**Product**
An overhead horizontal spinner: a radio-controlled combat robot of the 12 lb class whose weapon turns flat above the frame.

**Who needs it and why**
A robot combat team will build one, for its own season. It must hit hard from any side and be repaired in the pit between fights.

**Weapon**
- 3,000 rpm, reached within 5 s, storing at least 1.2 kJ
- Reaches at least 200 mm from its axis and covers the wheels
- Hits opponents as low as 55 mm

**Driving**
- At least 2.4 m/s
- The front gets under opponents, within 1.5 mm of the floor, and bears one of its own class (54 N)

**Limits**
- 5.44 kg ready to fight, the class limit
- Fits a transport case 510 mm square and 150 mm high inside

**Power and radio**
- Runs on the team's 14.8 V, 3.0 Ah packs, 96 x 47 x 25 mm
- Three-minute fights at a mean draw of 660 W
- 2.4 GHz radio; the aerial's 31 mm tip must stand clear of metal

**Safety and service**
- Switched off by hand from outside the weapon's circle
- A removable lock holds the weapon against its full drive torque
- A lost signal stops everything
- Wheels can be changed with the weapon in place

**Making**
- Quantity: one a year
- A small job shop that mills and turns, on three axes at most
- No mould, die or pattern will be made for one robot

**Design reasoning**

**What the brief decides**

Mass rules everything: 5.44 kg must hold a weapon worth 1.2 kJ, its drive, four wheels and a frame that survives its own hits. The steady loads are small: 54 N on the front and 660 W from the pack. The blows are large and can't be stated in advance, so I work out what the main members can take and leave the rest to a test.

**A rotor with its mass at the tips**

The rotor is one 9.5 mm plate of 7075: a ring 280 mm across, six spokes and two arms. A steel tooth hangs from each arm. A plain bar would be lighter, but the weapon drive needs a round track. A full disc would add about 0.87 kg by filling the windows, which the class limit can't spare. Four flutes under the narrow spokes save another 59 g (20,900 mm³ × 2.81 g/cm³).

The teeth are 42CrMo4, about 0.148 kg each, and sweep a radius of 225 mm. Inertia is about 0.028 kg m²: teeth 0.013, arms 0.006, ring 0.005, the rest 0.004. At 3,000 rpm that is ½ × 0.028 × 314² = 1.4 kJ. Each tooth pulls outward with 0.148 × 0.208 × 314² = 3.0 kN, or 0.8 kN on each of its four M5 screws.

The rotor's underside is 65 mm above the floor. The teeth hang to 49.7 mm, low enough for a 55 mm opponent. They pass outside the wheels, whose tops are at 51 mm.

**A fixed, hollow axle**

The hub turns on two 32005 taper roller bearings, back to back, on a fixed 25 mm axle of 7075. A live shaft would carry its bearings down in the frame and turn round the aerial's lead. The fixed axle is hollow, so the aerial lead runs up through it into a nylon tube that ends 35 mm above the metal cap.

The axle is pressed into a 7075 centre block, which fourteen M5 screws hold between the inner rails. Where it leaves the block it is 25 mm outside and 14 mm inside, a section modulus of 1,383 mm³. At 500 MPa it yields under a vertical blow of 500 × 1,383 / 225 = 3.1 kN at a tooth. The 29 mm spoke behind the arm is weaker: alone, it would yield at its root at 500 × 436 / 183 = 1.2 kN, though the ring passes part of the load to the other spokes. A vertical blow is the one to fear, so trial hits on a fixed block must show before release that spokes and axle stay straight; if not, the spokes must be wider.

**Driving the ring by friction**

A standing motor with a belt is the obvious drive. The chosen motor is 61 mm long before any pulley, and only 57 mm lies between the frame's underside and the rotor. Raising the rotor would need longer, heavier teeth. A bevel gear would let the motors lie down, but would pass every hit into its teeth.

So two brushed motors lie fore and aft, each with a polyurethane-tyred roller under the ring. The rollers run on a radius of 131 mm and are 23 mm in radius, a ratio of 5.7. Two motors at 0.28 N m peak give 2 × 0.28 × 5.7 = 3.2 N m. A roller slips when a tooth hits.

Each motor is clamped between two plates and hinged in the inner rails. Two 22 N springs act 59 mm from the hinge and the roller 81 mm from it: 44 × 59 / 81 = 32 N, less about 1 N of cradle weight. The peak drive force is 0.28 / 0.023 = 12 N, so the tyre needs a friction of 0.39. Stop screws limit the cradle's rise as the tyre wears.

**Four wheels, four gearmotors**

The robot weighs 53 N; with a friction of 0.8 the tyres grip with 43 N. Two gearmotors of 0.25 N m rated torque would push with only 20 N on 25.5 mm wheels. Four push with 39 N, and need no belts. Each is 71.5 mm long over its tags, in a 75.5 mm bay.

A wheel carried only by its gearbox would bend the 6 mm shaft at its shoulder at about 650 N (400 MPa × 21.2 mm³ / 13 mm). A guard bar outside the wheels therefore carries a bronze bush for each shaft's outer end. Two screws free the guard and both wheels of a side.

**An open ladder frame**

Two end rails, two side rails and two inner rails, all 35 mm deep, are milled from 6061. Flat pieces suit three-axis work, and a bent one can be replaced alone. A welded frame would need truing after welding and be replaced whole. Pockets in the end and side rails leave 2 mm skins. They save needed mass, but a direct hit can dent or pierce them. Behind the left side rail lies the lithium pack, which can burn if pierced, so that rail has no pockets beside the pack and is 5.5 mm thick there. This adds 17 g; the teeth are 1.2 mm shorter and together 18 g lighter for it, which costs 38 J. Before release, blows against the rail with a dummy pack inside must show that 5.5 mm is enough, and blows on the 2 mm skins that what lies behind them survives.

The floor pan is 1.5 mm polycarbonate and braces the frame against skewing. Covers of 0.8 mm keep the leads away from the rotor.

**The front**

A 2 mm wedge of 7075 slopes at 18°, and its lip runs 1.1 mm above the floor. With 54 N at the lip, the screw row sees 54 × 72.5 / 79 mm³ = 50 MPa. An opponent right at the lip tips the robot forward (54 × 133 against 53 × 99 N mm) until the lip rests on the floor.

**Power, leads and safety**

A mean of 660 W for three minutes takes 33 of the pack's 44 Wh. Peak current is 2 × 40 + 4 × 8 = 112 A, briefly, through an 80 A fuse. Battery, board and drive controller, with the weapon controller and receiver, sit on the pan. Leads pass through lined openings in the inner rails, open below, so the wired pan drops out once the motor and aerial plugs are pulled.

The main switch is worked by a 200 mm key through the left guard and side rail, about 30 mm below the teeth. Its end stands about 79 mm outside the weapon's circle. The lock is a 5 mm pin through rotor and hub into the centre block. Full torque puts 3.2 / 0.033 = 97 N on it. The pin spans 18 mm between hub and block, so it bends: at most 97 × 18 / 12.3 mm³ = 142 MPa, below the 200 MPa or so at which stainless steel yields.

**Assembly and service**

Axle, centre block and inner rails come first, then the motor cradles, the end rails and the two complete sides. Wedge, bearings and hub follow. The pan is wired on the bench and fitted from below, so directions and signal loss can be tested before the rotor goes on. The balanced rotor comes last, on six M6 screws.

**Check against the brief**

- Mass: to be tested. The estimate is 5.44 kg, with no margin; the bought units must be weighed before the rails are milled.
- Weapon speed: to be tested. Motors of 17,000 rpm would give 2,985 rpm before slip, 0.5% too slow. These have a winding for 18,000 rpm under load: 18,000 / 5.7 = 3,158 rpm leaves 5% for slip, at about 6% less torque from the same current. The throttle is set for 3,000 rpm, or air drag could push the mean draw past 660 W. The spin-up test must show that slip stays within the 5%.
- Energy: met by calculation, 1.4 kJ against 1.2 kJ.
- Spin-up: to be tested. Constant peak torque gives 0.028 × 314 / 3.2 = 2.7 s, but drag and falling motor torque lengthen it.
- Reach and cover: met, 225 mm against 200 mm; wheels and guards lie within 189 mm.
- Low opponents: met, teeth down to 49.7 mm, below the 55 mm asked.
- Driving speed: met at rated motor speed, π × 0.051 × 1,000 / 60 = 2.7 m/s against 2.4 m/s.
- Front: met, 1.1 mm from the floor (limit 1.5 mm) and 50 MPa under 54 N, where 7075 yields at about 500 MPa. So low a lip can catch on floor seams; the team must still say how high they stand in its arenas.
- Case: met, 457 x 451 mm and 131.5 mm high, in 510 mm square and 150 mm.
- Team's packs: met; the battery box leaves 0.5 mm all round a 96 x 47 mm pack, and the tags on its 25 mm height end 2.5 mm under the cover.
- Three minutes at 660 W: to be tested. The pack has the energy if the rotor's air drag is as estimated; the fuse must also survive spin-up.
- Aerial: met; the 31 mm tip starts 3 mm above the metal cap.
- Switch and lock: met; the key's end is 79 mm outside the circle, and the pin sees 142 MPa of its 200.
- Lost signal: to be tested on the bench.
- Wheel change: met, two screws a side.
- Making: met; the metal pieces can be milled or turned on three axes, and the wheel hubs' keyways planed and the springs wound on a lathe. Battery box and roller tyres can be printed, so nothing needs a mould.

Three weaknesses remain. Tyre friction is unproven: it must be measured on the rim before release, and below 0.39 the cradles need stiffer springs. The pack is 31 mm high over its tags and the gap under the rotor is 22 mm, so I plan on removing the rotor to change it. Upside down, the robot can't drive. Whether the team accepts these last two is still to be asked.

design.py (build123d, millimetres) builds the pieces and their assembly, and ends with product, the parts list, where each made piece names the folder of its shop programs. Its other words: bodies: what moves as one, the first standing still; joins: how the copies of a body hold; joints: a tree, each at 0 in the pose drawn; holds_by: the pair that keeps a setting, or hand, or load; stops: copies that meet at the end of a range; couples: gears, screws, belts and cables; followers: pushed along until they touch; rolls: how it runs on the floor; springs: their two ends; cables: drawn only; order: each copy with the way it comes from, and how far; show: about six seconds of the product at work; along: threaded on before the wire is fixed; beside: lies by the product; planet: wheels on a carrier; carries: the load of its use; yearly: how many are made in a year; spec: the ratings, loads, sizes and flows of such a product; drives: what moves each axis. Part 1 of 3:

FILE: design.py
"""Overhead horizontal spinner, a combat robot of the 12 lb class. The wedge is at the front, toward -y."""
import math
from collections import namedtuple

from build123d import *


UP = (Align.CENTER, Align.CENTER, Align.MIN)
DOWN = (Align.CENTER, Align.CENTER, Align.MAX)
SIDES = (1, -1)

# Threads and fits
PITCH = {3: 0.5, 4: 0.7, 5: 0.8, 6: 1.0, 8: 1.25}
CLEAR = {3: 3.4, 4: 4.5, 5: 5.5, 6: 6.6}
SUNK_HEAD = {3: 6.72, 4: 8.96}  # ISO 10642
BUTTON_HEAD = {3: (5.7, 1.65, 2), 4: (7.6, 2.2, 2.5), 5: (9.5, 2.75, 3)}  # ISO 7380: diameter, height, key
CAP_HEAD = {3: (5.5, 2.5), 6: (10, 5)}  # ISO 4762: diameter, key
LEAD_IN, SMALL_LEAD_IN = 0.5, 0.3
DOWEL_D, DOWEL_L, DOWEL_PROUD = 4, 8, 3  # ISO 2338; they locate the guards and the wedge mount
DOWEL_PRESS, DOWEL_SLIP = -0.02, 0.05  # on a dowel's two holes

# Frame
AXLE_Z = 25.5  # height of the wheel axles, and of the middle of every rail
RAIL_H = 35
FRAME_Z = AXLE_Z - RAIL_H / 2
HALF_WIDTH = 115
HALF_LENGTH = 130  # to the end rails' inner faces
AXLE_Y = 99
SCREW_PITCH = 11.5  # between the screws in a rail's end
END_TAP = 9  # depth of the M5 threads in the rails' ends
STEP_R = 2  # root of every milled step
POCKET_H, POCKET_R = 28, 4.5  # the pockets that bring the robot under its weight limit
PAN_TAP = 6.5  # depth of the M3 threads for pan and covers

END_T, END_WEB = 13, 6.5
END_NOSE, END_RECESS = 62, 50  # half widths of the raised middle outside, and of the recess inside
END_POCKETS = [(s * 83, 35) for s in SIDES] + [(0, 42)]  # middle, length
END_POCKET_DEPTH = 4.5
END_HOLLOW_D, END_HOLLOW = 9, 11  # behind each saddle
END_COVER_SCREWS = [(103.5, END_WEB / 2), (62.5, END_WEB / 2), (42.5, (END_WEB + END_T) / 2)]  # along the rail, and from its inner face

SIDE_T, SIDE_WEB, SIDE_BOSS = 10, 5.5, 13
SIDE_POCKETS = [(0, 41)] + [(s * 70, 25) for s in SIDES]
SIDE_POCKET_DEPTH = 3.5
SIDE_PAN_Y, SIDE_COVER_Y = 39, 86
CORNER_X = HALF_WIDTH - SIDE_T / 2

INNER_X = 34  # outer face
INNER_T, INNER_WEB, INNER_BOSS = 10, 4, 34
INNER_HALF = HALF_LENGTH + END_WEB
INNER_SCREW_X = INNER_X - INNER_T / 2
INNER_HOLLOW_Y, INNER_HOLLOW_D, INNER_HOLLOW = 118.5, 7, 29  # lightening holes, from below
WAY_Y, WAY_L, WAY_H, WAY_R = 60.5, 37, 7.5, 4  # cable ways, open below so that leads and plugs need no threading
LINER_T, LINER_LIP = 1, 0.8

SADDLE_X, SADDLE_T, SADDLE_L, SADDLE_BORE = 56.5, 12, 54, 28
SADDLE_AXIS = HALF_LENGTH - AXLE_Y
SADDLE_WINDOW_X, SADDLE_WINDOW_D = 8.5, 13
SADDLE_PAN_X = 49.5

GUARD_X, GUARD_T, GUARD_H = 141, 11, 25  # inner face, thickness, height
GUARD_POCKETS = [(0, 76)] + [(s * 73.5, 33) for s in SIDES]
GUARD_POCKET_H, GUARD_POCKET_DEPTH = 20, 9
SPACER_T, SPACER_RIB, SPACER_PITCH, SPACER_EDGE, SPACER_R = 12.5, 8, 26, 3.5, 3.5
SPACER_W = GUARD_X - HALF_WIDTH
SPACER_L = 4 * SPACER_PITCH + SPACER_RIB
SPACER_RISE = (GUARD_H - SPACER_T) / 2  # of its middle above the axles
SPACER_WINDOWS = [(k - 1.5) * SPACER_PITCH for k in range(4)]
SPACER_SCREWS, SPACER_TAP = [k * SPACER_PITCH for k in (-2, -1, 1, 2)], 10.5
GUARD_SCREWS = [SPACER_SCREWS[0], SPACER_SCREWS[-1]]  # from outside, so that two screws free a side's wheels
GUARD_DOWELS = [s * 42.5 for s in SIDES]
SWITCH_Y, SWITCH_Z, KEY_HOLE_D = 52, 19, 6  # the main switch's long key passes guard and side rail, 30 below the teeth

# Wheels and gearmotors
WHEEL_D, WHEEL_W, WHEEL_X = 2 * AXLE_Z, 22, 118
WHEEL_CORE_D, WHEEL_BORE = 38, 12.7
WHEEL_HUB_FLANGE_D, WHEEL_HUB_FLANGE_T, WHEEL_HUB_L = 20, 2, 24  # 0.5 of end play
SHAFT_D, SHAFT_L, SHAFT_COLLAR_D = 6, 42, 8
KEY_B, KEY_L, KEY_SEAT, KEY_Z, KEYWAY_TO = 2, 10, 1.2, 17, 4  # DIN 6885
BUSH_D, BUSH_L, BUSH_FLANGE_D, BUSH_FLANGE_T, BUSH_RECESS_D, BUSH_SUNK = 10, 10, 14, 2, 15, 1.5
BUSH_FIT_D = BUSH_D + 0.03  # s7 in a reamed seat
GEARBOX_X = HALF_WIDTH - SIDE_WEB
GEARBOX_D, GEARBOX_L, GEARBOX_CAP, GEARBOX_PILOT_D, GEARBOX_PCD = 31, 29, 5, 12, 22
CAN_D, CAN_L, TAG_R, TAG_L = 27.7, 38, 9.5, 4.5
GEARBOX_SCREWS = [(a * GEARBOX_PCD / math.sqrt(8), b * GEARBOX_PCD / math.sqrt(8)) for a in SIDES for b in SIDES]

# Rotor
ROTOR_Z, ROTOR_T, ROTOR_ANGLE = 65, 9.5, 31.5
RING_R, RIM_R, BOSS_R, OPENING_D = 140, 126.5, 42, 48
SPOKE_W, ARM_SPOKE_W, WINDOW_R, WINDOW_ROOT_R = 21, 29, 6, 3
FLUTE_X, FLUTE_L, FLUTE_W, FLUTE_R, FLUTE_DEPTH = 85, 70, 14, 6, 5.5  # under the narrow spokes, clear of their roots
FLUTE_ANGLES = (60, 120, 240, 300)
ARM_W, ARM_R, ARM_ROOT_R, ARM_END_R = 58, 210, 6, 4
NOTCH_W, NOTCH_X, NOTCH_R = 39, 204.5, 1.6
TOOTH_SCREW_R, TOOTH_SCREW_PITCH = 197.5, 10.3
TOOTH_SCREWS = [(k - 1.5) * TOOTH_SCREW_PITCH for k in range(4)]
HUB_SCREW_R, HUB_PIN_R, HUB_PIN_D, HUB_PIN_L = 34.5, 33, 5, 16
LOCK_HOLE_D, LOCK_ANGLE = 5.2, 70  # the weapon lock's pin goes through rotor and hub into the centre block
PILOT_D, PILOT_DEPTH = 54, 2

TOOTH_W, TOOTH_DROP, TOOTH_SHELF, TOOTH_HEEL_R = NOTCH_W - 0.2, 15.3, 13, 12
TOOTH_REACH, TOOTH_BACK, TOOTH_LAND = 20, 7, 6  # from the notch's floor; the outer face falls back behind a short land
TOOTH_HOOK_X, TOOTH_HOOK_R, TOOTH_EDGE = 6, 9, 1.5
TOOTH_CORNER_R, TOOTH_ROOT_R = 1.5, 1

# Spindle: two taper roller bearings 32005, back to back, on a fixed axle
BEARING_BORE, BEARING_D, BEARING_T, CUP_W = 25, 47, 15, 11.5
SEAL_D, SEAL_T, SEAL_GAP = 46, 0.3, 0.1
CONE_SEAT_D, CONE_GAP, CUP_SEAT_D = 31, 6, BEARING_D - 0.04
CONE_SPACER_D, CONE_SPACER_BORE = 29, BEARING_BORE + 0.2
BLOCK_W, BLOCK_L, BLOCK_H, BLOCK_BOSS = 2 * (INNER_X - INNER_WEB), 72, 22, 1
BLOCK_SCREW_Z, BLOCK_TAP = 24.5, 11.5
BLOCK_SCREWS = [10 * k for k in range(-3, 4)]
BLOCK_POCKET_Y, BLOCK_POCKET_W, BLOCK_POCKETS = 26.5, 15, ((54, 12.5), (30, 17.5))  # length, depth
BLOCK_RECESS_D, BLOCK_RECESS, AERIAL_GROOVE, BLOCK_PAN_X, BLOCK_PAN_Y = 33, 4, 4, 23, 14.5
BLOCK_SLOT_L, BLOCK_SLOT_W = 20, 9.5  # between the pan's screws
LOWER_CUP_Z = FRAME_Z + BLOCK_H + BLOCK_BOSS + SEAL_T + BEARING_T
UPPER_CUP_Z = LOWER_CUP_Z + CONE_GAP
CAP_Z = UPPER_CUP_Z + BEARING_T + SEAL_T
AXLE_FOOT_Z = FRAME_Z + BLOCK_RECESS
AXLE_FLANGE_D, AXLE_FLANGE_T, AXLE_PILOT = 32, 2.5, 5
AXLE_SEAT_D, AXLE_JOURNAL_D = BEARING_BORE + 0.05, BEARING_BORE - 0.01
AXLE_SEAT_L = BLOCK_H + BLOCK_BOSS - BLOCK_RECESS - 1
AXLE_L = CAP_Z + AXLE_PILOT - AXLE_FOOT_Z
AXLE_BORE, AXLE_BORE_DEPTH, AERIAL_HOLE, AXLE_TAP = 14, 42, 6.1, 11.5
HUB_FLANGE_D, HUB_FLANGE_T, HUB_STEP_D, HUB_STEP_DROP, HUB_BODY_D, HUB_DROP = 80, 9, 78, 17, 55, 32
HUB_PILOT_D, HUB_PILOT_H, HUB_SHOULDER_D, HUB_TAP = PILOT_D - 0.04, PILOT_DEPTH - 0.2, 42, 12.5
CAP_D, CAP_H, CAP_FLATS, CAP_SLOT, CAP_FLOOR, CAP_FOOT, CAP_EDGE = 44, 28.5, 35, 28, 14.5, 1.5, 1.5
CAP_BORE, CAP_BORE_DEPTH, CAP_SCREW_R = BEARING_BORE + 0.03, AXLE_PILOT + 0.8, 9.25
CHEEK_HOLE_D, CHEEK_HOLE_PITCH, CHEEK_HOLE_Z = 3, 10, 23

# Weapon drive: each motor lies in a sprung cradle and presses a roller under the rim
MOTOR_Z, MOTOR_D, MOTOR_NOSE_D, MOTOR_SHAFT_D = 42, 34, 26, 4
MOTOR_CAN_L, MOTOR_BELL_D, MOTOR_BELL_L, MOTOR_NOSE_L, MOTOR_SHAFT_L = 32, 32, 20, 9, 30
BRUSH_D, BRUSH_X, BRUSH_BACK, BRUSH_TAG_X = 13, 29, 41, 24
PLATE_T, PLATE_W, PLATE_TOP, NOSE_PLATE_DROP, PIVOT_PLATE_DROP = 10, 47.5, 18, 20, 25
PIVOT_Y, PIVOT_Z, NOSE_Y = 50, 22, 104  # NOSE_Y: the nose plate's inner face
PIVOT_LUG_W, PIVOT_LUG_H, PIVOT_TAP, PIVOT_D, PIVOT_HOLE_D, PIVOT_SEAT = BLOCK_W - 0.5, 10, 10.7, 5, 5.1, 1.2
BELL_SEAT = PIVOT_Y + PLATE_T / 2 - (NOSE_Y - MOTOR_CAN_L - MOTOR_BELL_L)
TIE_SCREWS = [(a * 14, b * 13.5) for a in SIDES for b in SIDES]
TIE_HEAD_D, TIE_HEAD_DEPTH = 6, 3.2
SPRING_Y, SPRING_X = NOSE_Y + PLATE_T / 2, 5
SPRING_D, SPRING_WIRE, SPRING_COILS, SPRING_FREE, SPRING_L = 8, 0.9, 5, 19, 13
SPRING_SEAT_D, SPRING_SEAT = 8.3, 1.5
BRIDGE_L, BRIDGE_W, BRIDGE_H, BRIDGE_TAP = 2 * (INNER_X - INNER_T), 11, 11, 11.5
SPRING_Z = MOTOR_Z - NOSE_PLATE_DROP + SPRING_SEAT - SPRING_L
STOP_Z, STOP_D, STOP_RISE = 36, 4, 1  # two screws in the inner rails stop each cradle's rise
STOP_NOTCH_H, STOP_NOTCH_DEPTH, STOP_NOTCH_R = 8, 6, 2.5
ROLLER_Y, ROLLER_D, ROLLER_L, ROLLER_SEAT_D, ROLLER_LIP, ROLLER_SCREW_Z = 115, 40, 20, 38, 1, 9
ROLLER_BOSS_D, ROLLER_RECESS_D, ROLLER_RECESS, ROLLER_HOLE_D, ROLLER_HOLE_R = 13, 36, 13, 9, 12
TYRE_W, TYRE_CROWN_R, TYRE_SQUEEZE, TYRE_BORE = 6, 8, 0.2, ROLLER_SEAT_D + 0.1
TYRE_D = 2 * (ROTOR_Z - MOTOR_Z + TYRE_SQUEEZE)
TYRE_Z = ROLLER_L - ROLLER_LIP - TYRE_W
TRACK_R = ROLLER_Y + TYRE_Z + TYRE_W / 2

# Wedge
WEDGE_ROOT, WEDGE_LIP, WEDGE_L, WEDGE_T, WEDGE_R = 124, 228, 92, 2, 3
WEDGE_ANGLE, WEDGE_Z, WEDGE_GAP, WEDGE_LAND, WEDGE_BEVEL = 18, 29.5, 1.2, 0.3, 20
WEDGE_SCREW_Y = 19.5
WEDGE_SCREWS = [28 * k for k in range(-2, 3)]
MOUNT_WALL, MOUNT_DEPTH, MOUNT_FINGER, MOUNT_R, MOUNT_RELIEF, MOUNT_TAP = 7.5, 25, 10, 3.5, 6, 11.5
MOUNT_NOTCH, MOUNT_NOTCHES = 3.5, ((20.5, 32), (SADDLE_X, 15))  # middle, length: room for the front rail's lower screw heads
MOUNT_SCREWS, MOUNT_SCREW_Z, MOUNT_DOWEL_Z = (-42, 42), 19, 12.5
NOSE_FACE_Y = HALF_LENGTH + END_T

# Covers: they keep leads and battery away from the rotor; clear, so that the bays can be seen
COVER_T, COVER_LIP, COVER_R, COVER_HUB_GAP = 0.8, 1, 1.5, 2

# Floor pan and electrics; nothing but screw heads stands under the pan
PAN_T, PAN_L, PAD_T, STRAP_T, STRAP_W, UNIT_TAP = 1.5, 174, 1.5, 1.2, 25, 5.5
UNIT_Z = FRAME_Z + PAD_T
BATTERY, BATTERY_AT = (47, 96, 25), (-74.5, -25.5)  # the standard short hard case of model racing
BATTERY_TAG_Y, BATTERY_TAG = -40, (8, 8, 6)
BATTERY_PAD, BATTERY_PAD_Y = (44, 30), 31
BOX_PLAY, BOX_WALL, BOX_H, BOX_BOSS_D, BOX_BOSS_H = 0.5, 1.6, 20, 8, 5.5
BOX_SCREWS = [(s * x, -s * (BATTERY[1] / 2 + 5)) for s in SIDES for x in (-20, 7)]
INSERT_D, INSERT_L = 4, 4
WEAPON_ESC, WEAPON_ESC_AT = (18, 46, 26), (96, 58)
DRIVE_ESC, DRIVE_ESC_AT = (16, 38, 30), (46, 11)
ESC_SCREWS = [(0, s * 13) for s in SIDES]
RECEIVER, RECEIVER_AT = (38, 20, 11), (84, -62)
SERVO_PLUG, SERVO_WELL_DEPTH = (8, 2.6, 14), 8
SERVO_WELLS = [(-12, (1.5 - k) * 3.6) for k in range(4)]
AERIAL_PLUG_D, AERIAL_PLUG_L, AERIAL_PLUG_DEPTH, AERIAL_SOCKET = 3.5, 6, 3, (-RECEIVER[0] / 2, 4.5, 2.5)
STANDOFF_L, BOARD_T, BOARD_AT = 20, 1.6, (BATTERY_AT[0], SWITCH_Y)
BOARD_TOP = FRAME_Z + STANDOFF_L + BOARD_T
BOARD_CORNERS = [(-27.5, -15), (11, -15), (11, -22.5), (34.5, -22.5), (34.5, 23), (11, 23), (11, 30), (-27.5, 30)]
BOARD_HOLES, BOARD_HOLE_D, BOARD_R = [(16.5, 17), (16.5, -18)], 3.2, 1
SWITCH, SWITCH_X = (15, 30, 18), -20  # x on the board, which is bolted on its terminals
SWITCH_SCREW_D, SWITCH_SCREW_L = 8, 9
TERMINALS, TERMINAL_D, TERMINAL_TAP, TERMINAL_HOLE_D = [(0, s * 9) for s in SIDES], 9, 8, 4.3
SOCKET_PIN_Y, SOCKET_PIN_D, SOCKET_BACK = 25.5, 3.5, 3.6  # on the board
WEAPON_PADS, DRIVE_PADS = [(22.5, -3), (22.5, 5.8)], [(23.5, -11), (31.3, -11)]  # plus, minus

# AMASS connectors: section, pitch of the poles, the socket's length and depth, and what a plug with its sleeve stands out
Connector = namedtuple("Connector", "wide thick pitch long depth plug")
XT90, XT60, XT30 = Connector(21.2, 10.8, 10.9, 21, 10, 18), Connector(15.6, 8.2, 7.2, 16, 7.5, 13), Connector(10.2, 5.2, 5, 10, 5.5, 9)
XT_WALL, PLUG_GRIP = 0.8, 0.015


def at(point, z, x=None):
    """The place at a point with its z, and if given its x, pointing those ways."""
    return Location(Plane(point, x_dir=x, z_dir=z))


def polar(r, count, first=0):
    return [(r * math.cos(a), r * math.sin(a)) for a in (math.radians(first + 360 * k / count) for k in range(count))]


def drill_depth(size, depth):
    """The tap drill goes two pitches past the thread."""
    return depth + 2 * PITCH[size]


def tap(holes, size, depth):
    """Blind threads; each hole is its mouth and its way into the metal."""
    with Locations(*[at(mouth, way) for mouth, way in holes]):
        Cylinder(size / 2, depth, align=UP, mode=Mode.SUBTRACT)
        Cylinder((size - PITCH[size]) / 2, drill_depth(size, depth), align=UP, mode=Mode.SUBTRACT)


def sink(holes, size):
    """Countersinks for ISO 10642 heads."""
    with Locations(*[at(mouth, way) for mouth, way in holes]):
        Cone(SUNK_HEAD[size] / 2, size / 2, (SUNK_HEAD[size] - size) / 2, align=UP, mode=Mode.SUBTRACT)


def pockets(z, rows, height, radius=POCKET_R):
    with BuildSketch(Plane.XY.offset(z)) as sketch:
        for x, long in rows:
            with Locations((x, 0)):
                RectangleRounded(long, height, radius)
    return sketch.sketch


def rims(part, d, z):
    """The round edges of a diameter at a height."""
    return part.edges().filter_by(GeomType.CIRCLE).filter_by(lambda e: abs(e.radius - d / 2) < 1e-3 and abs(e.arc_center.Z - z) < 1e-3)


HUB_SCREWS, CAP_SCREWS = polar(HUB_SCREW_R, 6), polar(CAP_SCREW_R, 6, 30)
HUB_PINS, LOCK_HOLES = polar(HUB_PIN_R, 2, 90), polar(HUB_PIN_R, 2, 30) + polar(HUB_PIN_R, 2, -30)
CORNER_HOLES = [(s * CORNER_X, k * SCREW_PITCH) for s in SIDES for k in (1, 0, -1)]
INNER_HOLES, SADDLE_HOLES = ([(s * x, k * SCREW_PITCH) for s in SIDES for k in SIDES] for x in (INNER_SCREW_X, SADDLE_X))
MOUNT_HOLES, MOUNT_DOWELS = ([(x, z - AXLE_Z) for x in MOUNT_SCREWS] for z in (MOUNT_SCREW_Z, MOUNT_DOWEL_Z))
END_HOLLOWS = [(s * (END_NOSE + END_RECESS) / 2, 0) for s in SIDES]
END_COVER_TAPS = [((s * x, RAIL_H / 2, z), (0, -1, 0)) for s in SIDES for x, z in END_COVER_SCREWS]


def make_end_rail():
    """Front and rear rail: x along it, y up, z outward."""
    with BuildPart() as rail:
        with BuildSketch(Plane.XZ) as plan:
            Rectangle(2 * HALF_WIDTH, END_WEB, align=(Align.CENTER, Align.MIN))
            Rectangle(2 * END_NOSE, END_T, align=(Align.CENTER, Align.MIN))
            Rectangle(2 * END_RECESS, END_WEB, align=(Align.CENTER, Align.MIN), mode=Mode.SUBTRACT)
            fillet([v for v in plan.vertices() if abs(v.Y - END_WEB) < 1e-3 and abs(v.X) < END_NOSE + 1], STEP_R)
        extrude(amount=RAIL_H / 2, both=True)
        extrude(pockets(0, END_POCKETS[:2], POCKET_H), amount=END_POCKET_DEPTH, mode=Mode.SUBTRACT)
        extrude(pockets(END_WEB, END_POCKETS[2:], POCKET_H), amount=END_POCKET_DEPTH, mode=Mode.SUBTRACT)
        with Locations(*CORNER_HOLES, *INNER_HOLES, *SADDLE_HOLES):
            Hole(CLEAR[5] / 2)
        with Locations(*MOUNT_HOLES):  # M5 for the wedge mount, at either end of the robot
            Hole(5 / 2)
        with Locations(*MOUNT_DOWELS):
            Hole((DOWEL_D + DOWEL_PRESS) / 2)
        with Locations(*END_HOLLOWS):
            Cylinder(END_HOLLOW_D / 2, END_HOLLOW, align=UP, mode=Mode.SUBTRACT)
        tap(END_COVER_TAPS, 3, PAN_TAP)
    return rail.part


SIDE_END_TAPS = [((s * HALF_LENGTH, k * SCREW_PITCH, SIDE_T / 2), (-s, 0, 0)) for s in SIDES for k in (1, 0, -1)]
SIDE_PAN_TAPS = [((s * SIDE_PAN_Y, -RAIL_H / 2, SIDE_WEB / 2), (0, 1, 0)) for s in SIDES]
SIDE_MOTOR_HOLES = [(s * AXLE_Y + x, y) for s in SIDES for x, y in GEARBOX_SCREWS]
SIDE_COVER_TAPS = [((s * SIDE_COVER_Y, RAIL_H / 2, SIDE_WEB / 2), (0, -1, 0)) for s in SIDES]
SPACER_HOLES, GUARD_HOLES, GUARD_DOWEL_HOLES = ([(x, SPACER_RISE) for x in row] for row in (SPACER_SCREWS, GUARD_SCREWS, GUARD_DOWELS))
KEY_HOLES = [(SWITCH_Y, SWITCH_Z - AXLE_Z)]


def bossed_bar(half, web, thick, boss):
    """The plan of a rail that is milled thin between its ends."""
    with BuildSketch(Plane.XZ) as plan:
        Rectangle(2 * half, thick, align=(Align.CENTER, Align.MIN))
        with Locations((0, web)):
            Rectangle(2 * (half - boss), thick, align=(Align.CENTER, Align.MIN), mode=Mode.SUBTRACT)
        fillet([v for v in plan.vertices() if abs(v.Y - web) < 1e-3], STEP_R)
    return plan.sketch


def make_side_rail(hollows=SIDE_POCKETS):
    """x along it, y up, z inward."""
    with BuildPart() as rail:
        extrude(bossed_bar(HALF_LENGTH, SIDE_WEB, SIDE_T, SIDE_BOSS), amount=RAIL_H / 2, both=True)
        extrude(pockets(SIDE_WEB, hollows, POCKET_H), amount=-SIDE_POCKET_DEPTH, mode=Mode.SUBTRACT)
        with Locations(*[(s * AXLE_Y, 0) for s in SIDES]):
            Hole(GEARBOX_PILOT_D / 2)
        chamfer(rims(rail, GEARBOX_PILOT_D, SIDE_WEB), LEAD_IN)
        with Locations(*SIDE_MOTOR_HOLES):
            Hole(CLEAR[3] / 2)
        sink([((x, y, 0), (0, 0, 1)) for x, y in SIDE_MOTOR_HOLES], 3)
        for holes, d in ((SPACER_HOLES, CLEAR[5]), (GUARD_DOWEL_HOLES, DOWEL_D + DOWEL_PRESS), (KEY_HOLES, KEY_HOLE_D)):
            with Locations(*holes):
                Hole(d / 2)
        tap(SIDE_END_TAPS, 5, END_TAP)
        tap(SIDE_PAN_TAPS + SIDE_COVER_TAPS, 3, PAN_TAP)
    return rail.part


def make_battery_side_rail():
    """The left one; it has no pockets beside the battery, which can burn if pierced."""
    return make_side_rail(SIDE_POCKETS[1:2])


INNER_END_TAPS = [((s * INNER_HALF, k * SCREW_PITCH, INNER_T / 2), (-s, 0, 0)) for s in SIDES for k in SIDES]
INNER_HOLLOWS = [((s * INNER_HOLLOW_Y, -RAIL_H / 2, INNER_T / 2), (0, 1, 0)) for s in SIDES]
INNER_BLOCK_HOLES = [(x, BLOCK_SCREW_Z - AXLE_Z) for x in BLOCK_SCREWS]
INNER_BRIDGE_HOLES = [(s * SPRING_Y, (BRIDGE_H - RAIL_H) / 2) for s in SIDES]
INNER_PIVOTS = [(s * PIVOT_Y, PIVOT_Z - AXLE_Z) for s in SIDES]
INNER_STOPS = [(s * SPRING_Y, STOP_Z - AXLE_Z) for s in SIDES]
INNER_WAYS = [(s * WAY_Y, -RAIL_H / 2) for s in SIDES]
INNER_COVER_TAPS, INNER_COVER_TAP = [((s * INNER_HOLLOW_Y, RAIL_H / 2, INNER_T / 2), (0, -1, 0)) for s in SIDES], RAIL_H - INNER_HOLLOW + 1


def make_inner_rail():
    """x along it, y up, z inward."""
    with BuildPart() as rail:
        extrude(bossed_bar(INNER_HALF, INNER_WEB, INNER_T, INNER_BOSS), amount=RAIL_H / 2, both=True)
        with Locations(*[at(mouth, way) for mouth, way in INNER_HOLLOWS]):
            Cylinder(INNER_HOLLOW_D / 2, INNER_HOLLOW, align=UP, mode=Mode.SUBTRACT)
        with Locations(*INNER_BLOCK_HOLES, *INNER_BRIDGE_HOLES):
            Hole(CLEAR[5] / 2)
        with Locations(*INNER_PIVOTS):
            Hole(PIVOT_HOLE_D / 2)
        with Locations(*INNER_STOPS):  # M4
            Hole(STOP_D / 2)
        with BuildSketch():
            with Locations(*INNER_WAYS):
                RectangleRounded(WAY_L, 2 * WAY_H, WAY_R)
        extrude(amount=INNER_WEB, mode=Mode.SUBTRACT)
        tap(INNER_END_TAPS, 5, END_TAP)
        tap(INNER_COVER_TAPS, 3, INNER_COVER_TAP)
    return rail.part


SADDLE_END_TAPS = [((0, k * SCREW_PITCH, SADDLE_T / 2), (1, 0, 0)) for k in SIDES]
SADDLE_PAN_TAPS = [((SADDLE_PAN_X, -s * RAIL_H / 2, SADDLE_T / 2), (0, s, 0)) for s in SIDES]  # for pan and cover


def make_motor_saddle():
    """Steadies a gearmotor's can: x away from the end rail, y up."""
    with BuildPart() as saddle:
        Box(SADDLE_L, RAIL_H, SADDLE_T, align=(Align.MIN, Align.CENTER, Align.MIN))
        with Locations((SADDLE_AXIS, 0)):
            Hole(SADDLE_BORE / 2)
        chamfer(saddle.edges().filter_by(GeomType.CIRCLE), LEAD_IN)
        with Locations((SADDLE_WINDOW_X, 0)):
            Hole(SADDLE_WINDOW_D / 2)
        tap(SADDLE_END_TAPS, 5, END_TAP)
        tap(SADDLE_PAN_TAPS, 3, PAN_TAP)
    return saddle.part


GUARD_BUSHES = [(s * AXLE_Y, 0) for s in SIDES]


def make_guard():
    """Shields the wheels and carries the outer ends of both axles: x along it, y up, z inward."""
    with BuildPart() as guard:
        with BuildSketch():
            SlotCenterToCenter(2 * AXLE_Y, GUARD_H)
        extrude(amount=GUARD_T)
        extrude(pockets(GUARD_T, GUARD_POCKETS, GUARD_POCKET_H), amount=-GUARD_POCKET_DEPTH, mode=Mode.SUBTRACT)
        with Locations(*[(x, y, GUARD_T) for x, y in GUARD_BUSHES]):
            CounterBoreHole(BUSH_D / 2, BUSH_RECESS_D / 2, BUSH_SUNK)
        chamfer(rims(guard, BUSH_D, GUARD_T - BUSH_SUNK), LEAD_IN)
        for holes, d in ((GUARD_HOLES, CLEAR[5]), (GUARD_DOWEL_HOLES, DOWEL_D + DOWEL_PRESS), (KEY_HOLES, KEY_HOLE_D)):
            with Locations(*holes):
                Hole(d / 2)
    return guard.part


SPACER_TAPS = [[((x, s * SPACER_W / 2, SPACER_T / 2), (0, -s, 0)) for x in row] for s, row in zip(SIDES, (SPACER_SCREWS, GUARD_SCREWS))]


def make_guard_spacer():
    """Its edge toward +y lies on the side rail."""
    with BuildPart() as spacer:
        Box(SPACER_L, SPACER_W, SPACER_T, align=UP)
        windows = pockets(0, [(x, SPACER_PITCH - SPACER_RIB) for x in SPACER_WINDOWS], SPACER_W - 2 * SPACER_EDGE, SPACER_R)
        extrude(windows, amount=SPACER_T, mode=Mode.SUBTRACT)
        for row, d in ((SPACER_SCREWS, 5 - PITCH[5]), (GUARD_DOWELS, DOWEL_D + DOWEL_SLIP)):
            with Locations(*[at((x, 0, SPACER_T / 2), (0, 1, 0)) for x in row]):
                Hole(d / 2)
        for taps in SPACER_TAPS:
            tap(taps, 5, SPACER_TAP)
    return spacer.part


def make_wheel_hub():
    """Knurled where the wheel is pressed on."""
    with BuildPart() as hub:
        Cylinder(WHEEL_HUB_FLANGE_D / 2, WHEEL_HUB_FLANGE_T, align=UP)
        Cylinder(WHEEL_BORE / 2, WHEEL_HUB_L, align=UP)
        Hole(SHAFT_D / 2)
        chamfer(rims(hub, WHEEL_BORE, WHEEL_HUB_L), LEAD_IN)
        chamfer(rims(hub, SHAFT_D, 0), SMALL_LEAD_IN)
        Box(KEYWAY_TO, KEY_B, WHEEL_HUB_L, align=(Align.MIN, Align.CENTER, Align.MIN), mode=Mode.SUBTRACT)
    return hub.part


def notch():
    """The seat of a tooth in the end of an arm, open outward."""
    with BuildSketch() as seat:
        with Locations((NOTCH_X + TOOTH_REACH / 2, 0)):
            RectangleRounded(TOOTH_REACH, NOTCH_W, NOTCH_R)
    return seat.sketch


def rotor_outline(notched=True):
    seat = notch()
    with BuildSketch() as plan:
        Circle(RING_R)
        Rectangle(2 * ARM_R, ARM_W)
        fillet([v for v in plan.vertices() if abs(abs(v.Y) - ARM_W / 2) < 1e-3 and abs(v.X) < RING_R], ARM_ROOT_R)
        fillet([v for v in plan.vertices() if abs(v.X) > ARM_R - 1], ARM_END_R)
        if notched:
            with PolarLocations(0, 2):
                add(seat, mode=Mode.SUBTRACT)
    return plan.sketch


def rotor_windows():
    with BuildSketch() as windows:
        Circle(RIM_R)
        Circle(BOSS_R, mode=Mode.SUBTRACT)
        for angle, wide in ((0, ARM_SPOKE_W), (60, SPOKE_W), (120, SPOKE_W)):
            Rectangle(2 * RING_R, wide, rotation=angle, mode=Mode.SUBTRACT)
        rim = [v for v in windows.vertices() if math.hypot(v.X, v.Y) > RIM_R - 1]
        fillet(rim, WINDOW_R)
        fillet([v for v in windows.vertices() if math.hypot(v.X, v.Y) < BOSS_R + 1], WINDOW_ROOT_R)
    return windows.sketch


ROTOR_TOOTH_HOLES = [(s * TOOTH_SCREW_R, y) for s in SIDES for y in TOOTH_SCREWS]


def make_rotor():
    """The rollers run on the underside of its rim, z = 0. With its teeth on, it is balanced to 30 g mm by spot-drilling under an arm."""
    with BuildPart() as rotor:
        extrude(rotor_outline(), amount=ROTOR_T)
        extrude(rotor_windows(), amount=ROTOR_T, mode=Mode.SUBTRACT)
        notches = [e for e in rotor.edges().group_by(Axis.Z)[0] if abs(e.center().X) > NOTCH_X - 1 and abs(e.center().Y) < NOTCH_W / 2 + 0.1]
        chamfer(notches, TOOTH_ROOT_R)
        with BuildSketch():
            with Locations(*[Rot(0, 0, angle) * Pos(FLUTE_X, 0) for angle in FLUTE_ANGLES]):
                RectangleRounded(FLUTE_L, FLUTE_W, FLUTE_R)
        extrude(amount=FLUTE_DEPTH, mode=Mode.SUBTRACT)
        Hole(OPENING_D / 2)
        Cylinder(PILOT_D / 2, PILOT_DEPTH, align=UP, mode=Mode.SUBTRACT)
        chamfer(rims(rotor, PILOT_D, 0), LEAD_IN)
        for holes, d in ((HUB_SCREWS, CLEAR[6]), (HUB_PINS, HUB_PIN_D + DOWEL_SLIP), (LOCK_HOLES, LOCK_HOLE_D), (ROTOR_TOOTH_HOLES, CLEAR[5])):
            with Locations(*holes):
                Hole(d / 2)
    return rotor.part


def tooth_outline(root):
    """From x = root outward; the hooked face, toward +y, leads."""
    half = TOOTH_W / 2
    with BuildSketch() as plan:
        with BuildLine():
            Polyline((TOOTH_HOOK_X, half), (root, half), (root, -half), (TOOTH_BACK, -half), (TOOTH_REACH, half - TOOTH_LAND), (TOOTH_REACH, half), (TOOTH_REACH - TOOTH_EDGE, half))
            RadiusArc((TOOTH_REACH - TOOTH_EDGE, half), (TOOTH_HOOK_X, half), TOOTH_HOOK_R)
        make_face()
        if not root:
            fillet(plan.vertices().group_by(Axis.X)[0], TOOTH_CORNER_R)
    return plan.sketch


TOOTH_HOLES = [(TOOTH_SCREW_R - NOTCH_X, y) for y in TOOTH_SCREWS]


def make_tooth():
    """Its head sits in the arm's notch and its shelf is screwed under the arm. Only the hook is hardened; root and threads stay tough."""
    with BuildPart() as tooth:
        Box(2 * TOOTH_W, 2 * TOOTH_W, TOOTH_DROP, align=DOWN)
        extrude(tooth_outline(0), amount=ROTOR_T)
        fillet(tooth.edges().group_by(Axis.Z)[2].filter_by(lambda e: -1e-3 < e.center().X < 1e-3 and abs(e.center().Y) < 1), TOOTH_ROOT_R)
        extrude(tooth_outline(-TOOTH_SHELF), amount=TOOTH_DROP, both=True, mode=Mode.INTERSECT)
        fillet(tooth.edges().filter_by(Axis.Y).group_by(Axis.X)[0].sort_by(Axis.Z)[0], TOOTH_HEEL_R)
        with Locations(*TOOTH_HOLES):  # M5
            Hole(5 / 2)
    return tooth.part


HUB_TAPS = [((x, y, 0), (0, 0, -1)) for x, y in HUB_SCREWS]


def make_rotor_hub():
    """The rotor lies on z = 0."""
    with BuildPart() as hub:
        Cylinder(HUB_PILOT_D / 2, HUB_PILOT_H, align=UP)
        for d, drop in ((HUB_FLANGE_D, HUB_FLANGE_T), (HUB_STEP_D, HUB_STEP_DROP), (HUB_BODY_D, HUB_DROP)):
            Cylinder(d / 2, drop, align=DOWN)
        Hole(HUB_SHOULDER_D / 2)
        for z, align in ((UPPER_CUP_Z, UP), (LOWER_CUP_Z, DOWN)):  # seats of the cups, 47 R7
            with Locations((0, 0, z - ROTOR_Z)):
                Cylinder(CUP_SEAT_D / 2, HUB_DROP, align=align, mode=Mode.SUBTRACT)
        chamfer(rims(hub, CUP_SEAT_D, HUB_PILOT_H) + rims(hub, CUP_SEAT_D, -HUB_DROP) + rims(hub, HUB_PILOT_D, HUB_PILOT_H), LEAD_IN)
        tap(HUB_TAPS, 6, HUB_TAP)
        for holes, d in ((HUB_PINS, HUB_PIN_D + DOWEL_PRESS), (LOCK_HOLES, LOCK_HOLE_D)):
            with Locations(*holes):
                Hole(d / 2)
    return hub.part


AXLE_TAPS = [((x, y, AXLE_L), (0, 0, -1)) for x, y in CAP_SCREWS]


def make_axle():
    """Pressed into the centre block from below; hollow, for the aerial."""
    with BuildPart() as axle:
        Cylinder(AXLE_FLANGE_D / 2, AXLE_FLANGE_T, align=DOWN)
        Cylinder(AXLE_SEAT_D / 2, AXLE_SEAT_L, align=UP)
        Cylinder(AXLE_JOURNAL_D / 2, AXLE_L, align=UP)
        chamfer(axle.edges().group_by(Axis.Z)[-1], LEAD_IN)
        Hole(AERIAL_HOLE / 2)
        with Locations((0, 0, -AXLE_FLANGE_T)):
            Cylinder(AXLE_BORE / 2, AXLE_BORE_DEPTH, align=UP, mode=Mode.SUBTRACT)
        with Locations((0, 0, AXLE_BORE_DEPTH - AXLE_FLANGE_T)):  # the drill's point, 140 degrees
            Cone(AXLE_BORE / 2, 0, AXLE_BORE / 2 * math.tan(math.radians(20)), align=UP, mode=Mode.SUBTRACT)
        tap(AXLE_TAPS, 4, AXLE_TAP)
    return axle.part


def make_cone_spacer():
    """Its length is matched to the hub's shoulder and the pair of bearings, for 0 to 0.05 end play."""
    with BuildPart() as spacer:
        Cylinder(CONE_SPACER_D / 2, CONE_GAP, align=UP)
        Hole(CONE_SPACER_BORE / 2)
    return spacer.part


CHEEK_HOLES = [(k * CHEEK_HOLE_PITCH, CHEEK_HOLE_Z) for k in (-1, 0, 1)]


def make_axle_cap():
    """Clamps the bearing cones and their seals; the aerial rises between its cheeks."""
    with BuildPart() as cap:
        Cylinder(CONE_SEAT_D / 2, CAP_FOOT, align=UP)
        with Locations((0, 0, CAP_FOOT)):
            Cylinder(CAP_D / 2, CAP_H - CAP_FOOT, align=UP)
        chamfer(cap.edges().group_by(Axis.Z)[-1], CAP_EDGE)
        Cylinder(CAP_BORE / 2, CAP_BORE_DEPTH, align=UP, mode=Mode.SUBTRACT)
        chamfer(rims(cap, CAP_BORE, 0), SMALL_LEAD_IN)
        Box(CAP_FLATS, CAP_D, CAP_H, align=UP, mode=Mode.INTERSECT)
        with Locations((0, 0, CAP_FLOOR)):
            Box(CAP_SLOT, CAP_D, CAP_H, align=UP, mode=Mode.SUBTRACT)
        Hole(AERIAL_HOLE / 2)
        with Locations(*CAP_SCREWS):
            Hole(CLEAR[4] / 2)
        sink([((x, y, CAP_FLOOR), (0, 0, -1)) for x, y in CAP_SCREWS], 4)
        with Locations(*[at((0, y, z), (1, 0, 0)) for y, z in CHEEK_HOLES]):
            Hole(CHEEK_HOLE_D / 2)
    return cap.part


BLOCK_SIDE_TAPS = [((s * BLOCK_W / 2, y, BLOCK_SCREW_Z - FRAME_Z), (-s, 0, 0)) for s in SIDES for y in BLOCK_SCREWS]
BLOCK_PAN_TAPS = [((a * BLOCK_PAN_X, b * BLOCK_PAN_Y, 0), (0, 0, 1)) for a in SIDES for b in SIDES]
BLOCK_LOCK_HOLES = polar(HUB_PIN_R, 1, LOCK_ANGLE)


def make_centre_block():
    with BuildPart() as block:
        Box(BLOCK_W, BLOCK_L, BLOCK_H, align=UP)
        Cylinder(CONE_SEAT_D / 2, BLOCK_H + BLOCK_BOSS, align=UP)
        Hole(BEARING_BORE / 2)
        Cylinder(BLOCK_RECESS_D / 2, BLOCK_RECESS, align=UP, mode=Mode.SUBTRACT)
        chamfer(rims(block, BEARING_BORE, BLOCK_RECESS), LEAD_IN)
        for long, depth in BLOCK_POCKETS:
            with BuildSketch():
                with Locations(*[(0, s * BLOCK_POCKET_Y) for s in SIDES]):
                    RectangleRounded(long, BLOCK_POCKET_W, POCKET_R)
            extrude(amount=depth, mode=Mode.SUBTRACT)
        with BuildSketch():
            with Locations(*[(s * BLOCK_PAN_X, 0) for s in SIDES]):
                RectangleRounded(BLOCK_SLOT_W, BLOCK_SLOT_L, POCKET_R)
        extrude(amount=BLOCK_POCKETS[0][1], mode=Mode.SUBTRACT)
        Box(AERIAL_GROOVE, BLOCK_L, AERIAL_GROOVE, align=UP, mode=Mode.SUBTRACT)
        with Locations(*[(x, y, BLOCK_H) for x, y in BLOCK_LOCK_HOLES]):  # the pin's ball catches under the pocket's roof
            Hole(LOCK_HOLE_D / 2, BLOCK_H - BLOCK_POCKETS[-1][1])
        tap(BLOCK_SIDE_TAPS, 5, BLOCK_TAP)
        tap(BLOCK_PAN_TAPS, 3, PAN_TAP)
    return block.part


def plate_outline(drop, lugs=False):
    """A motor plate, about the motor's axis: round shoulders under a flat top."""
    with BuildSketch() as plan:
        Circle(PLATE_W / 2)
        Rectangle(PLATE_W, 2 * PLATE_TOP, mode=Mode.INTERSECT)
        Rectangle(PLATE_W, drop, align=(Align.CENTER, Align.MAX))
        if lugs:
            with Locations((0, -drop)):
                Rectangle(PIVOT_LUG_W, PIVOT_LUG_H, align=(Align.CENTER, Align.MIN))
            fillet([v for v in plan.vertices() if abs(v.Y - PIVOT_LUG_H + drop) < 1e-3 and abs(v.X) < PLATE_W / 2 + 1], 3.5)
    return plan.sketch


PIVOT_TAPS = [((s * PIVOT_LUG_W / 2, PIVOT_Z - MOTOR_Z, PLATE_T / 2), (-s, 0, 0)) for s in SIDES]
BELL_VENT_D = 29


def make_pivot_plate():
    """Takes the motor's brush end: y up, z toward the roller."""
    with BuildPart() as plate:
        extrude(plate_outline(PIVOT_PLATE_DROP, lugs=True), amount=PLATE_T)
        with Locations((0, 0, PLATE_T)):
            CounterBoreHole(BELL_VENT_D / 2, MOTOR_BELL_D / 2, BELL_SEAT)
        chamfer(rims(plate, MOTOR_BELL_D, PLATE_T), LEAD_IN)
        with Locations(*TIE_SCREWS):  # M3
            Hole(3 / 2)
        tap(PIVOT_TAPS, 4, PIVOT_TAP)
        with Locations(*[at(mouth, way) for mouth, way in PIVOT_TAPS]):  # the screw's shoulder seats in the lug
            Cylinder(PIVOT_HOLE_D / 2, PIVOT_SEAT, align=UP, mode=Mode.SUBTRACT)
    return plate.part


SPRING_SEATS = [((s * SPRING_X, -NOSE_PLATE_DROP, PLATE_T / 2), (0, 1, 0)) for s in SIDES]
STOP_NOTCHES = [(s * PLATE_W / 2, STOP_Z - STOP_D / 2 - STOP_RISE + STOP_NOTCH_H / 2 - MOTOR_Z) for s in SIDES]


def make_nose_plate():
    """Takes the motor's nose and the springs' push: y up, z toward the roller."""
    with BuildPart() as plate:
        extrude(plate_outline(NOSE_PLATE_DROP), amount=PLATE_T)
        Hole(MOTOR_NOSE_D / 2)
        chamfer(rims(plate, MOTOR_NOSE_D, 0), LEAD_IN)
        with BuildSketch():
            with Locations(*STOP_NOTCHES):
                RectangleRounded(2 * STOP_NOTCH_DEPTH, STOP_NOTCH_H, STOP_NOTCH_R)
        extrude(amount=PLATE_T, mode=Mode.SUBTRACT)
        with Locations(*[(x, y, PLATE_T) for x, y in TIE_SCREWS]):
            CounterBoreHole(CLEAR[3] / 2, TIE_HEAD_D / 2, TIE_HEAD_DEPTH)
        with Locations(*[at(mouth, way) for mouth, way in SPRING_SEATS]):
            Cylinder(SPRING_SEAT_D / 2, SPRING_SEAT, align=UP, mode=Mode.SUBTRACT)
    return plate.part


BRIDGE_TAPS = [((s * BRIDGE_L / 2, 0, BRIDGE_H / 2), (-s, 0, 0)) for s in SIDES]


def make_spring_bridge():
    with BuildPart() as bridge:
        Box(BRIDGE_L, BRIDGE_W, BRIDGE_H, align=UP)
        with Locations(*[(s * SPRING_X, 0, SPRING_Z - FRAME_Z) for s in SIDES]):
            Cylinder(SPRING_SEAT_D / 2, BRIDGE_H, align=UP, mode=Mode.SUBTRACT)
        tap(BRIDGE_TAPS, 5, BRIDGE_TAP)
    return bridge.part


def make_cradle_spring():
    """22 N as fitted; two press a roller on the rim with 31 N, for 12 N of drive."""
    with BuildPart() as spring:
        Cylinder(SPRING_D / 2, SPRING_L, align=UP)
        Hole(SPRING_D / 2 - SPRING_WIRE)
    return spring.part


ROLLER_HOLES = polar(ROLLER_HOLE_R, 4, 45)


def make_roller():
    """Its boss grips the shaft right out under the tyre, which lies in a groove; z = 0 faces the motor."""
    with BuildPart() as roller:
        Cylinder(ROLLER_D / 2, ROLLER_L, align=UP)
        chamfer(roller.edges().filter_by(GeomType.CIRCLE), SMALL_LEAD_IN)
        for z, long, outer, inner in ((TYRE_Z, TYRE_W, ROLLER_D, ROLLER_SEAT_D), (0, ROLLER_RECESS, ROLLER_RECESS_D, ROLLER_BOSS_D)):
            with BuildSketch(Plane.XY.offset(z)):
                Circle(outer / 2)
                Circle(inner / 2, mode=Mode.SUBTRACT)
            extrude(amount=long, mode=Mode.SUBTRACT)
        Hole(MOTOR_SHAFT_D / 2)
        chamfer(rims(roller, MOTOR_SHAFT_D, 0), SMALL_LEAD_IN)
        with Locations(*ROLLER_HOLES):
            Hole(ROLLER_HOLE_D / 2)
        with Locations(at((ROLLER_D / 2, 0, ROLLER_SCREW_Z), (1, 0, 0))):  # M3 in the boss, for the set screw
            CounterBoreHole(3 / 2, CLEAR[3] / 2, ROLLER_D - ROLLER_RECESS_D, ROLLER_D / 2)
    return roller.part


def make_roller_tyre():
    """Crowned, so that it rolls on one radius of the rim and doesn't scrub."""
    with BuildPart() as tyre:
        with BuildSketch(Plane.XZ):
            with Locations((TYRE_BORE / 2, 0)):
                Rectangle(TYRE_CROWN_R, TYRE_W, align=(Align.MIN, Align.MIN))
            with Locations((TYRE_D / 2 - TYRE_CROWN_R, TYRE_W / 2)):
                Circle(TYRE_CROWN_R, mode=Mode.INTERSECT)
        revolve(axis=Axis.Z)
    return tyre.part


def wedge_outline():
    with BuildSketch() as plan:
        Polygon((WEDGE_ROOT / 2, 0), (-WEDGE_ROOT / 2, 0), (-WEDGE_LIP / 2, -WEDGE_L), (WEDGE_LIP / 2, -WEDGE_L), align=None)
        fillet(plan.vertices(), WEDGE_R)
        with Locations(*[(x, -WEDGE_SCREW_Y) for x in WEDGE_SCREWS]):
            Circle(CLEAR[5] / 2, mode=Mode.SUBTRACT)
    return plan.sketch


def make_wedge():
    """Its lip is bevelled from above, and runs 1 over the floor."""
    with BuildPart() as wedge:
        extrude(wedge_outline(), amount=WEDGE_T)
        split(bisect_by=Plane((0, -WEDGE_L, WEDGE_LAND), x_dir=(1, 0, 0)).rotated((WEDGE_BEVEL, 0, 0)), keep=Keep.BOTTOM)
    return wedge.part


MOUNT_SLOPE = Pos(0, -WEDGE_GAP, WEDGE_Z - FRAME_Z) * Rot(WEDGE_ANGLE, 0, 0)
MOUNT_TAPS = [(tuple((MOUNT_SLOPE * Pos(x, -WEDGE_SCREW_Y, 0)).position), tuple(-Plane(MOUNT_SLOPE).z_dir)) for x in WEDGE_SCREWS]
MOUNT_L = WEDGE_SCREWS[-1] * 2 + MOUNT_FINGER


def mount_outline():
    with BuildSketch() as plan:
        Rectangle(MOUNT_L, MOUNT_WALL, align=(Align.CENTER, Align.MAX))
        with Locations(*[(x, 0) for x in WEDGE_SCREWS]):
            Rectangle(MOUNT_FINGER, MOUNT_DEPTH, align=(Align.CENTER, Align.MAX))
        fillet([v for v in plan.vertices() if abs(v.Y + MOUNT_WALL) < 1e-3], MOUNT_R)
        for x, long in MOUNT_NOTCHES:
            with Locations(*[(s * x, 0) for s in SIDES]):
                SlotOverall(long, 2 * MOUNT_NOTCH, mode=Mode.SUBTRACT)
    return plan.sketch


def make_wedge_mount():
    """A comb with a sloped top, one finger to each wedge screw; its back, y = 0, lies on the front rail."""
    with BuildPart() as mount:
        extrude(mount_outline(), amount=RAIL_H)
        split(bisect_by=Plane(MOUNT_SLOPE), keep=Keep.BOTTOM)
        with Locations((0, -MOUNT_WALL, 0)):
            Box(MOUNT_L, MOUNT_DEPTH, MOUNT_RELIEF, align=(Align.CENTER, Align.MAX, Align.MIN), mode=Mode.SUBTRACT)
        tap(MOUNT_TAPS, 5, MOUNT_TAP)
        for z, d in ((MOUNT_SCREW_Z, CLEAR[5]), (MOUNT_DOWEL_Z, DOWEL_D + DOWEL_SLIP)):
            with Locations(*[at((x, 0, z - FRAME_Z), (0, 1, 0)) for x in MOUNT_SCREWS]):
                Hole(d / 2)
    return mount.part


COVER_SCREWS = [(x, s * y) for s in SIDES for x, y in (
    *[(x, HALF_LENGTH + z) for x, z in END_COVER_SCREWS], (HALF_WIDTH - SIDE_WEB / 2, SIDE_COVER_Y), (SADDLE_X, HALF_LENGTH - SADDLE_PAN_X), (INNER_SCREW_X, INNER_HOLLOW_Y))]

def make_cover():
    """Closes one bay, and leaves hub and weapon motors free; x = 0 is the robot's middle."""
    with BuildPart() as cover:
        with BuildSketch() as plan:
            Rectangle(HALF_WIDTH + COVER_LIP, 2 * (INNER_HALF + COVER_LIP), align=(Align.MIN, Align.CENTER))
            Rectangle(END_NOSE + COVER_LIP, 2 * (NOSE_FACE_Y + COVER_LIP), align=(Align.MIN, Align.CENTER))
            Rectangle(2 * (INNER_X - INNER_T + COVER_LIP), 3 * NOSE_FACE_Y, mode=Mode.SUBTRACT)
            Rectangle(BLOCK_W, 2 * (INNER_HALF - INNER_BOSS), mode=Mode.SUBTRACT)
            Circle(HUB_STEP_D / 2 + COVER_HUB_GAP, mode=Mode.SUBTRACT)
            fillet(plan.vertices(), COVER_R)
            with Locations(*COVER_SCREWS):
                Circle(CLEAR[3] / 2, mode=Mode.SUBTRACT)
        extrude(amount=COVER_T)
    return cover.part


def moved(points, by):
    return [(x + by[0], y + by[1]) for x, y in points]


SWITCH_AT = (BOARD_AT[0] + SWITCH_X, SWITCH_Y)
STANDOFFS = moved(BOARD_HOLES, BOARD_AT)
UNIT_SCREWS = moved(BOX_SCREWS, BATTERY_AT) + moved(TERMINALS, SWITCH_AT) + moved(ESC_SCREWS, WEAPON_ESC_AT) + moved(ESC_SCREWS, DRIVE_ESC_AT)
PAN_SCREWS = ([(a * (HALF_WIDTH - SIDE_WEB / 2), b * SIDE_PAN_Y) for a in SIDES for b in SIDES]
              + [(a * SADDLE_X, b * (HALF_LENGTH - SADDLE_PAN_X)) for a in SIDES for b in SIDES] + [mouth[:2] for mouth, _ in BLOCK_PAN_TAPS])


def make_floor_pan():
    with BuildPart() as pan:
        with BuildSketch():
            RectangleRounded(2 * (HALF_WIDTH + COVER_LIP), PAN_L, 3)
            with Locations(*PAN_SCREWS, *STANDOFFS, *UNIT_SCREWS):
                Circle(CLEAR[3] / 2, mode=Mode.SUBTRACT)
        extrude(amount=PAN_T)
    return pan.part


BOX_INSIDE = [size + 2 * BOX_PLAY for size in BATTERY[:2]]
BOX_OUTSIDE = [size + 2 * BOX_WALL for size in BOX_INSIDE]


def make_battery_box():
    """Four walls on the pan, clear of rails and screw heads; the strap passes under them, inside the robot."""
    with BuildPart() as box:
        with BuildSketch():
            RectangleRounded(*BOX_OUTSIDE, 2 + BOX_WALL)
        extrude(amount=BOX_H)
        with Locations(*BOX_SCREWS):
            Cylinder(BOX_BOSS_D / 2, BOX_BOSS_H, align=UP)
        with Locations(*[(x, y, BOX_BOSS_H) for x, y in BOX_SCREWS]):  # each screw draws its insert down on a shoulder
            CounterBoreHole(CLEAR[3] / 2, INSERT_D / 2, INSERT_L)
        with BuildSketch():
            RectangleRounded(*BOX_INSIDE, 2)
        extrude(amount=BOX_H, mode=Mode.SUBTRACT)
        Box(BOX_OUTSIDE[0], STRAP_W + 2, PAD_T, align=UP, mode=Mode.SUBTRACT)
    return box.part


def pad(unit):
    with BuildPart() as foam:
        with BuildSketch():
            RectangleRounded(unit[0], unit[1], 2)
        extrude(amount=PAD_T)
    return foam.part


def make_battery_pad():
    return pad(BATTERY_PAD)


def make_small_pad():
    return pad(RECEIVER)


SOCKET_PINS = [(s * XT90.pitch / 2, SOCKET_PIN_Y) for s in SIDES]  # minus, plus
BOARD_TERMINALS = moved(TERMINALS, (SWITCH_X, 0))


def make_power_board():
    with BuildPart() as board:
        with BuildSketch() as plan:
            Polygon(*BOARD_CORNERS, align=None)
            fillet(plan.vertices(), BOARD_R)
        extrude(amount=BOARD_T)
        for holes, d in ((BOARD_HOLES, BOARD_HOLE_D), (BOARD_TERMINALS, TERMINAL_HOLE_D), (SOCKET_PINS, 3.8), (WEAPON_PADS, 3), (DRIVE_PADS, 2.5)):
            with Locations(*holes):
                Hole(d / 2)
    return board.part


# Bought parts


def key_socket(z, across, depth):
    with BuildSketch(Plane.XY.offset(z - depth)) as hexagon:
        RegularPolygon(across / 2, 6, major_radius=False)
    extrude(hexagon.sketch, amount=depth, mode=Mode.SUBTRACT)


def shank(size, length):
    with Locations((0, 0, 0.6 * PITCH[size] - length)):
        Cylinder(size / 2, length - 0.6 * PITCH[size], align=UP)
        Cone(size / 2 - 0.6 * PITCH[size], size / 2, 0.6 * PITCH[size], align=DOWN)


def make_button_screw(size, length):
    d, high, key = BUTTON_HEAD[size]
    with BuildPart() as screw:
        with BuildSketch(Plane.XZ):
            with BuildLine():
                Polyline((0.22 * d, high), (0, high), (0, 0), (d / 2, 0), (d / 2, 0.15 * high))
                RadiusArc((d / 2, 0.15 * high), (0.22 * d, high), -0.6 * d)
            make_face()
        revolve(axis=Axis.Z)
        shank(size, length)
        key_socket(high, key, 0.6 * high)
    return screw.part


def make_cap_screw(size, length):
    d, key = CAP_HEAD[size]
    with BuildPart() as screw:
        Cylinder(d / 2, size, align=UP)
        chamfer(screw.edges().group_by(Axis.Z)[-1], size / 12)
        shank(size, length)
        key_socket(size, key, 0.55 * size)
    return screw.part


def make_countersunk_screw(size, length):
    with BuildPart() as screw:
        Cone(size / 2, SUNK_HEAD[size] / 2, (SUNK_HEAD[size] - size) / 2, align=DOWN)
        shank(size, length)
        key_socket(0, {3: 2, 4: 2.5}[size], 0.42 * size)
    return screw.part


SET_SCREW_L, SHAFT_FLAT, SHAFT_FLAT_L = 5, 1.5, 4


def make_set_screw():
    with BuildPart() as screw:
        shank(3, SET_SCREW_L)
        key_socket(0, 1.5, 2)
    return screw.part


PIVOT_SHOULDER, PIVOT_THREAD = 6, 8


def make_pivot_screw():
    with BuildPart() as screw:
        with Locations((0, 0, PIVOT_SHOULDER)):
            Cylinder(4.5, 4, align=UP)
        chamfer(screw.edges().group_by(Axis.Z)[-1], 0.4)
        Cylinder(PIVOT_D / 2, PIVOT_SHOULDER, align=UP)
        shank(4, PIVOT_THREAD)
        key_socket(PIVOT_SHOULDER + 4, 2.5, 2)
    return screw.part


def make_dowel(d, length):
    with BuildPart() as pin:
        Cylinder(d / 2, length, align=UP)
        chamfer(pin.edges().filter_by(GeomType.CIRCLE), d / 10)
    return pin.part


RACE_SLOPE, ROLLER_LEAN, CONE_APEX, ROLLER_FROM_APEX, ROLLER_COUNT, ROLLER_LONG = 16, 14, -65.2, 74.4, 19, 10.2


def make_bearing_cup():
    slope = math.tan(math.radians(RACE_SLOPE))
    with BuildPart() as cup:
        Cylinder(BEARING_D / 2, CUP_W, align=UP)
        fillet(cup.edges().group_by(Axis.Z)[0], 0.6)
        Cone(0.04 - CONE_APEX * slope, 0.04 + (CUP_W - CONE_APEX) * slope, CUP_W, align=UP, mode=Mode.SUBTRACT)
    return cup.part


def make_bearing_cone():
    taper = math.tan(math.radians(RACE_SLOPE - ROLLER_LEAN))
    low, high = 2, BEARING_T - 2.8  # the raceway lies between two ribs
    r_low, r_high = ((z - CONE_APEX) * math.tan(math.radians(2 * ROLLER_LEAN - RACE_SLOPE)) + 0.05 for z in (low, high))
    with BuildPart() as cone:
        with Locations((0, 0, (low + high) / 2)):  # cage
            Cone(17.5, 20.6, 12.3)
            Cone(16.9, 20, 12.3, mode=Mode.SUBTRACT)
        with Locations(*[Rot(0, 0, 360 * k / ROLLER_COUNT) * Pos(0, 0, CONE_APEX) * Rot(0, ROLLER_LEAN, 0) * Pos(0, 0, ROLLER_FROM_APEX) for k in range(ROLLER_COUNT)]):
            Cone((ROLLER_FROM_APEX - ROLLER_LONG / 2) * taper, (ROLLER_FROM_APEX + ROLLER_LONG / 2) * taper, ROLLER_LONG)
        with BuildSketch(Plane.XZ):
            Polygon((BEARING_BORE / 2, 0), (r_low + 0.6, 0), (r_low + 0.6, low), (r_low, low), (r_high, high), (r_high + 1.8, high), (r_high + 1.8, BEARING_T), (BEARING_BORE / 2, BEARING_T), align=None)
        revolve(axis=Axis.Z)
        fillet(rims(cone, BEARING_BORE, BEARING_T), 0.6)
    return cone.part


def make_bearing_seal():
    """A pressed steel ring, clamped on the cone's back; its lip runs in on the cup's face, and grease fills the fine gap that is left."""
    with BuildPart() as seal:
        with Locations((0, 0, BEARING_T + SEAL_T)):
            Cylinder(SEAL_D / 2, BEARING_T + SEAL_T - CUP_W - SEAL_GAP, align=DOWN)
        Cylinder(SEAL_D / 2 - SEAL_T, BEARING_T, align=UP, mode=Mode.SUBTRACT)
        Hole(BEARING_BORE / 2 + 0.05)
    return seal.part


def make_axle_bush():
    with BuildPart() as bush:
        Cylinder(BUSH_FIT_D / 2, BUSH_L - BUSH_FLANGE_T, align=DOWN)
        Cylinder(BUSH_FLANGE_D / 2, BUSH_FLANGE_T, align=UP)
        Hole(SHAFT_D / 2)
        ends = bush.edges().filter_by(GeomType.CIRCLE).group_by(Axis.Z)
        chamfer(ends[0] + ends[-1], 0.3)
    return bush.part


def make_wheel_key():
    with BuildPart() as key:
        with BuildSketch():
            SlotOverall(KEY_L, KEY_B)
        extrude(amount=KEY_B)
        chamfer(key.edges().group_by(Axis.Z)[0] + key.edges().group_by(Axis.Z)[-1], 0.2)
    return key.part
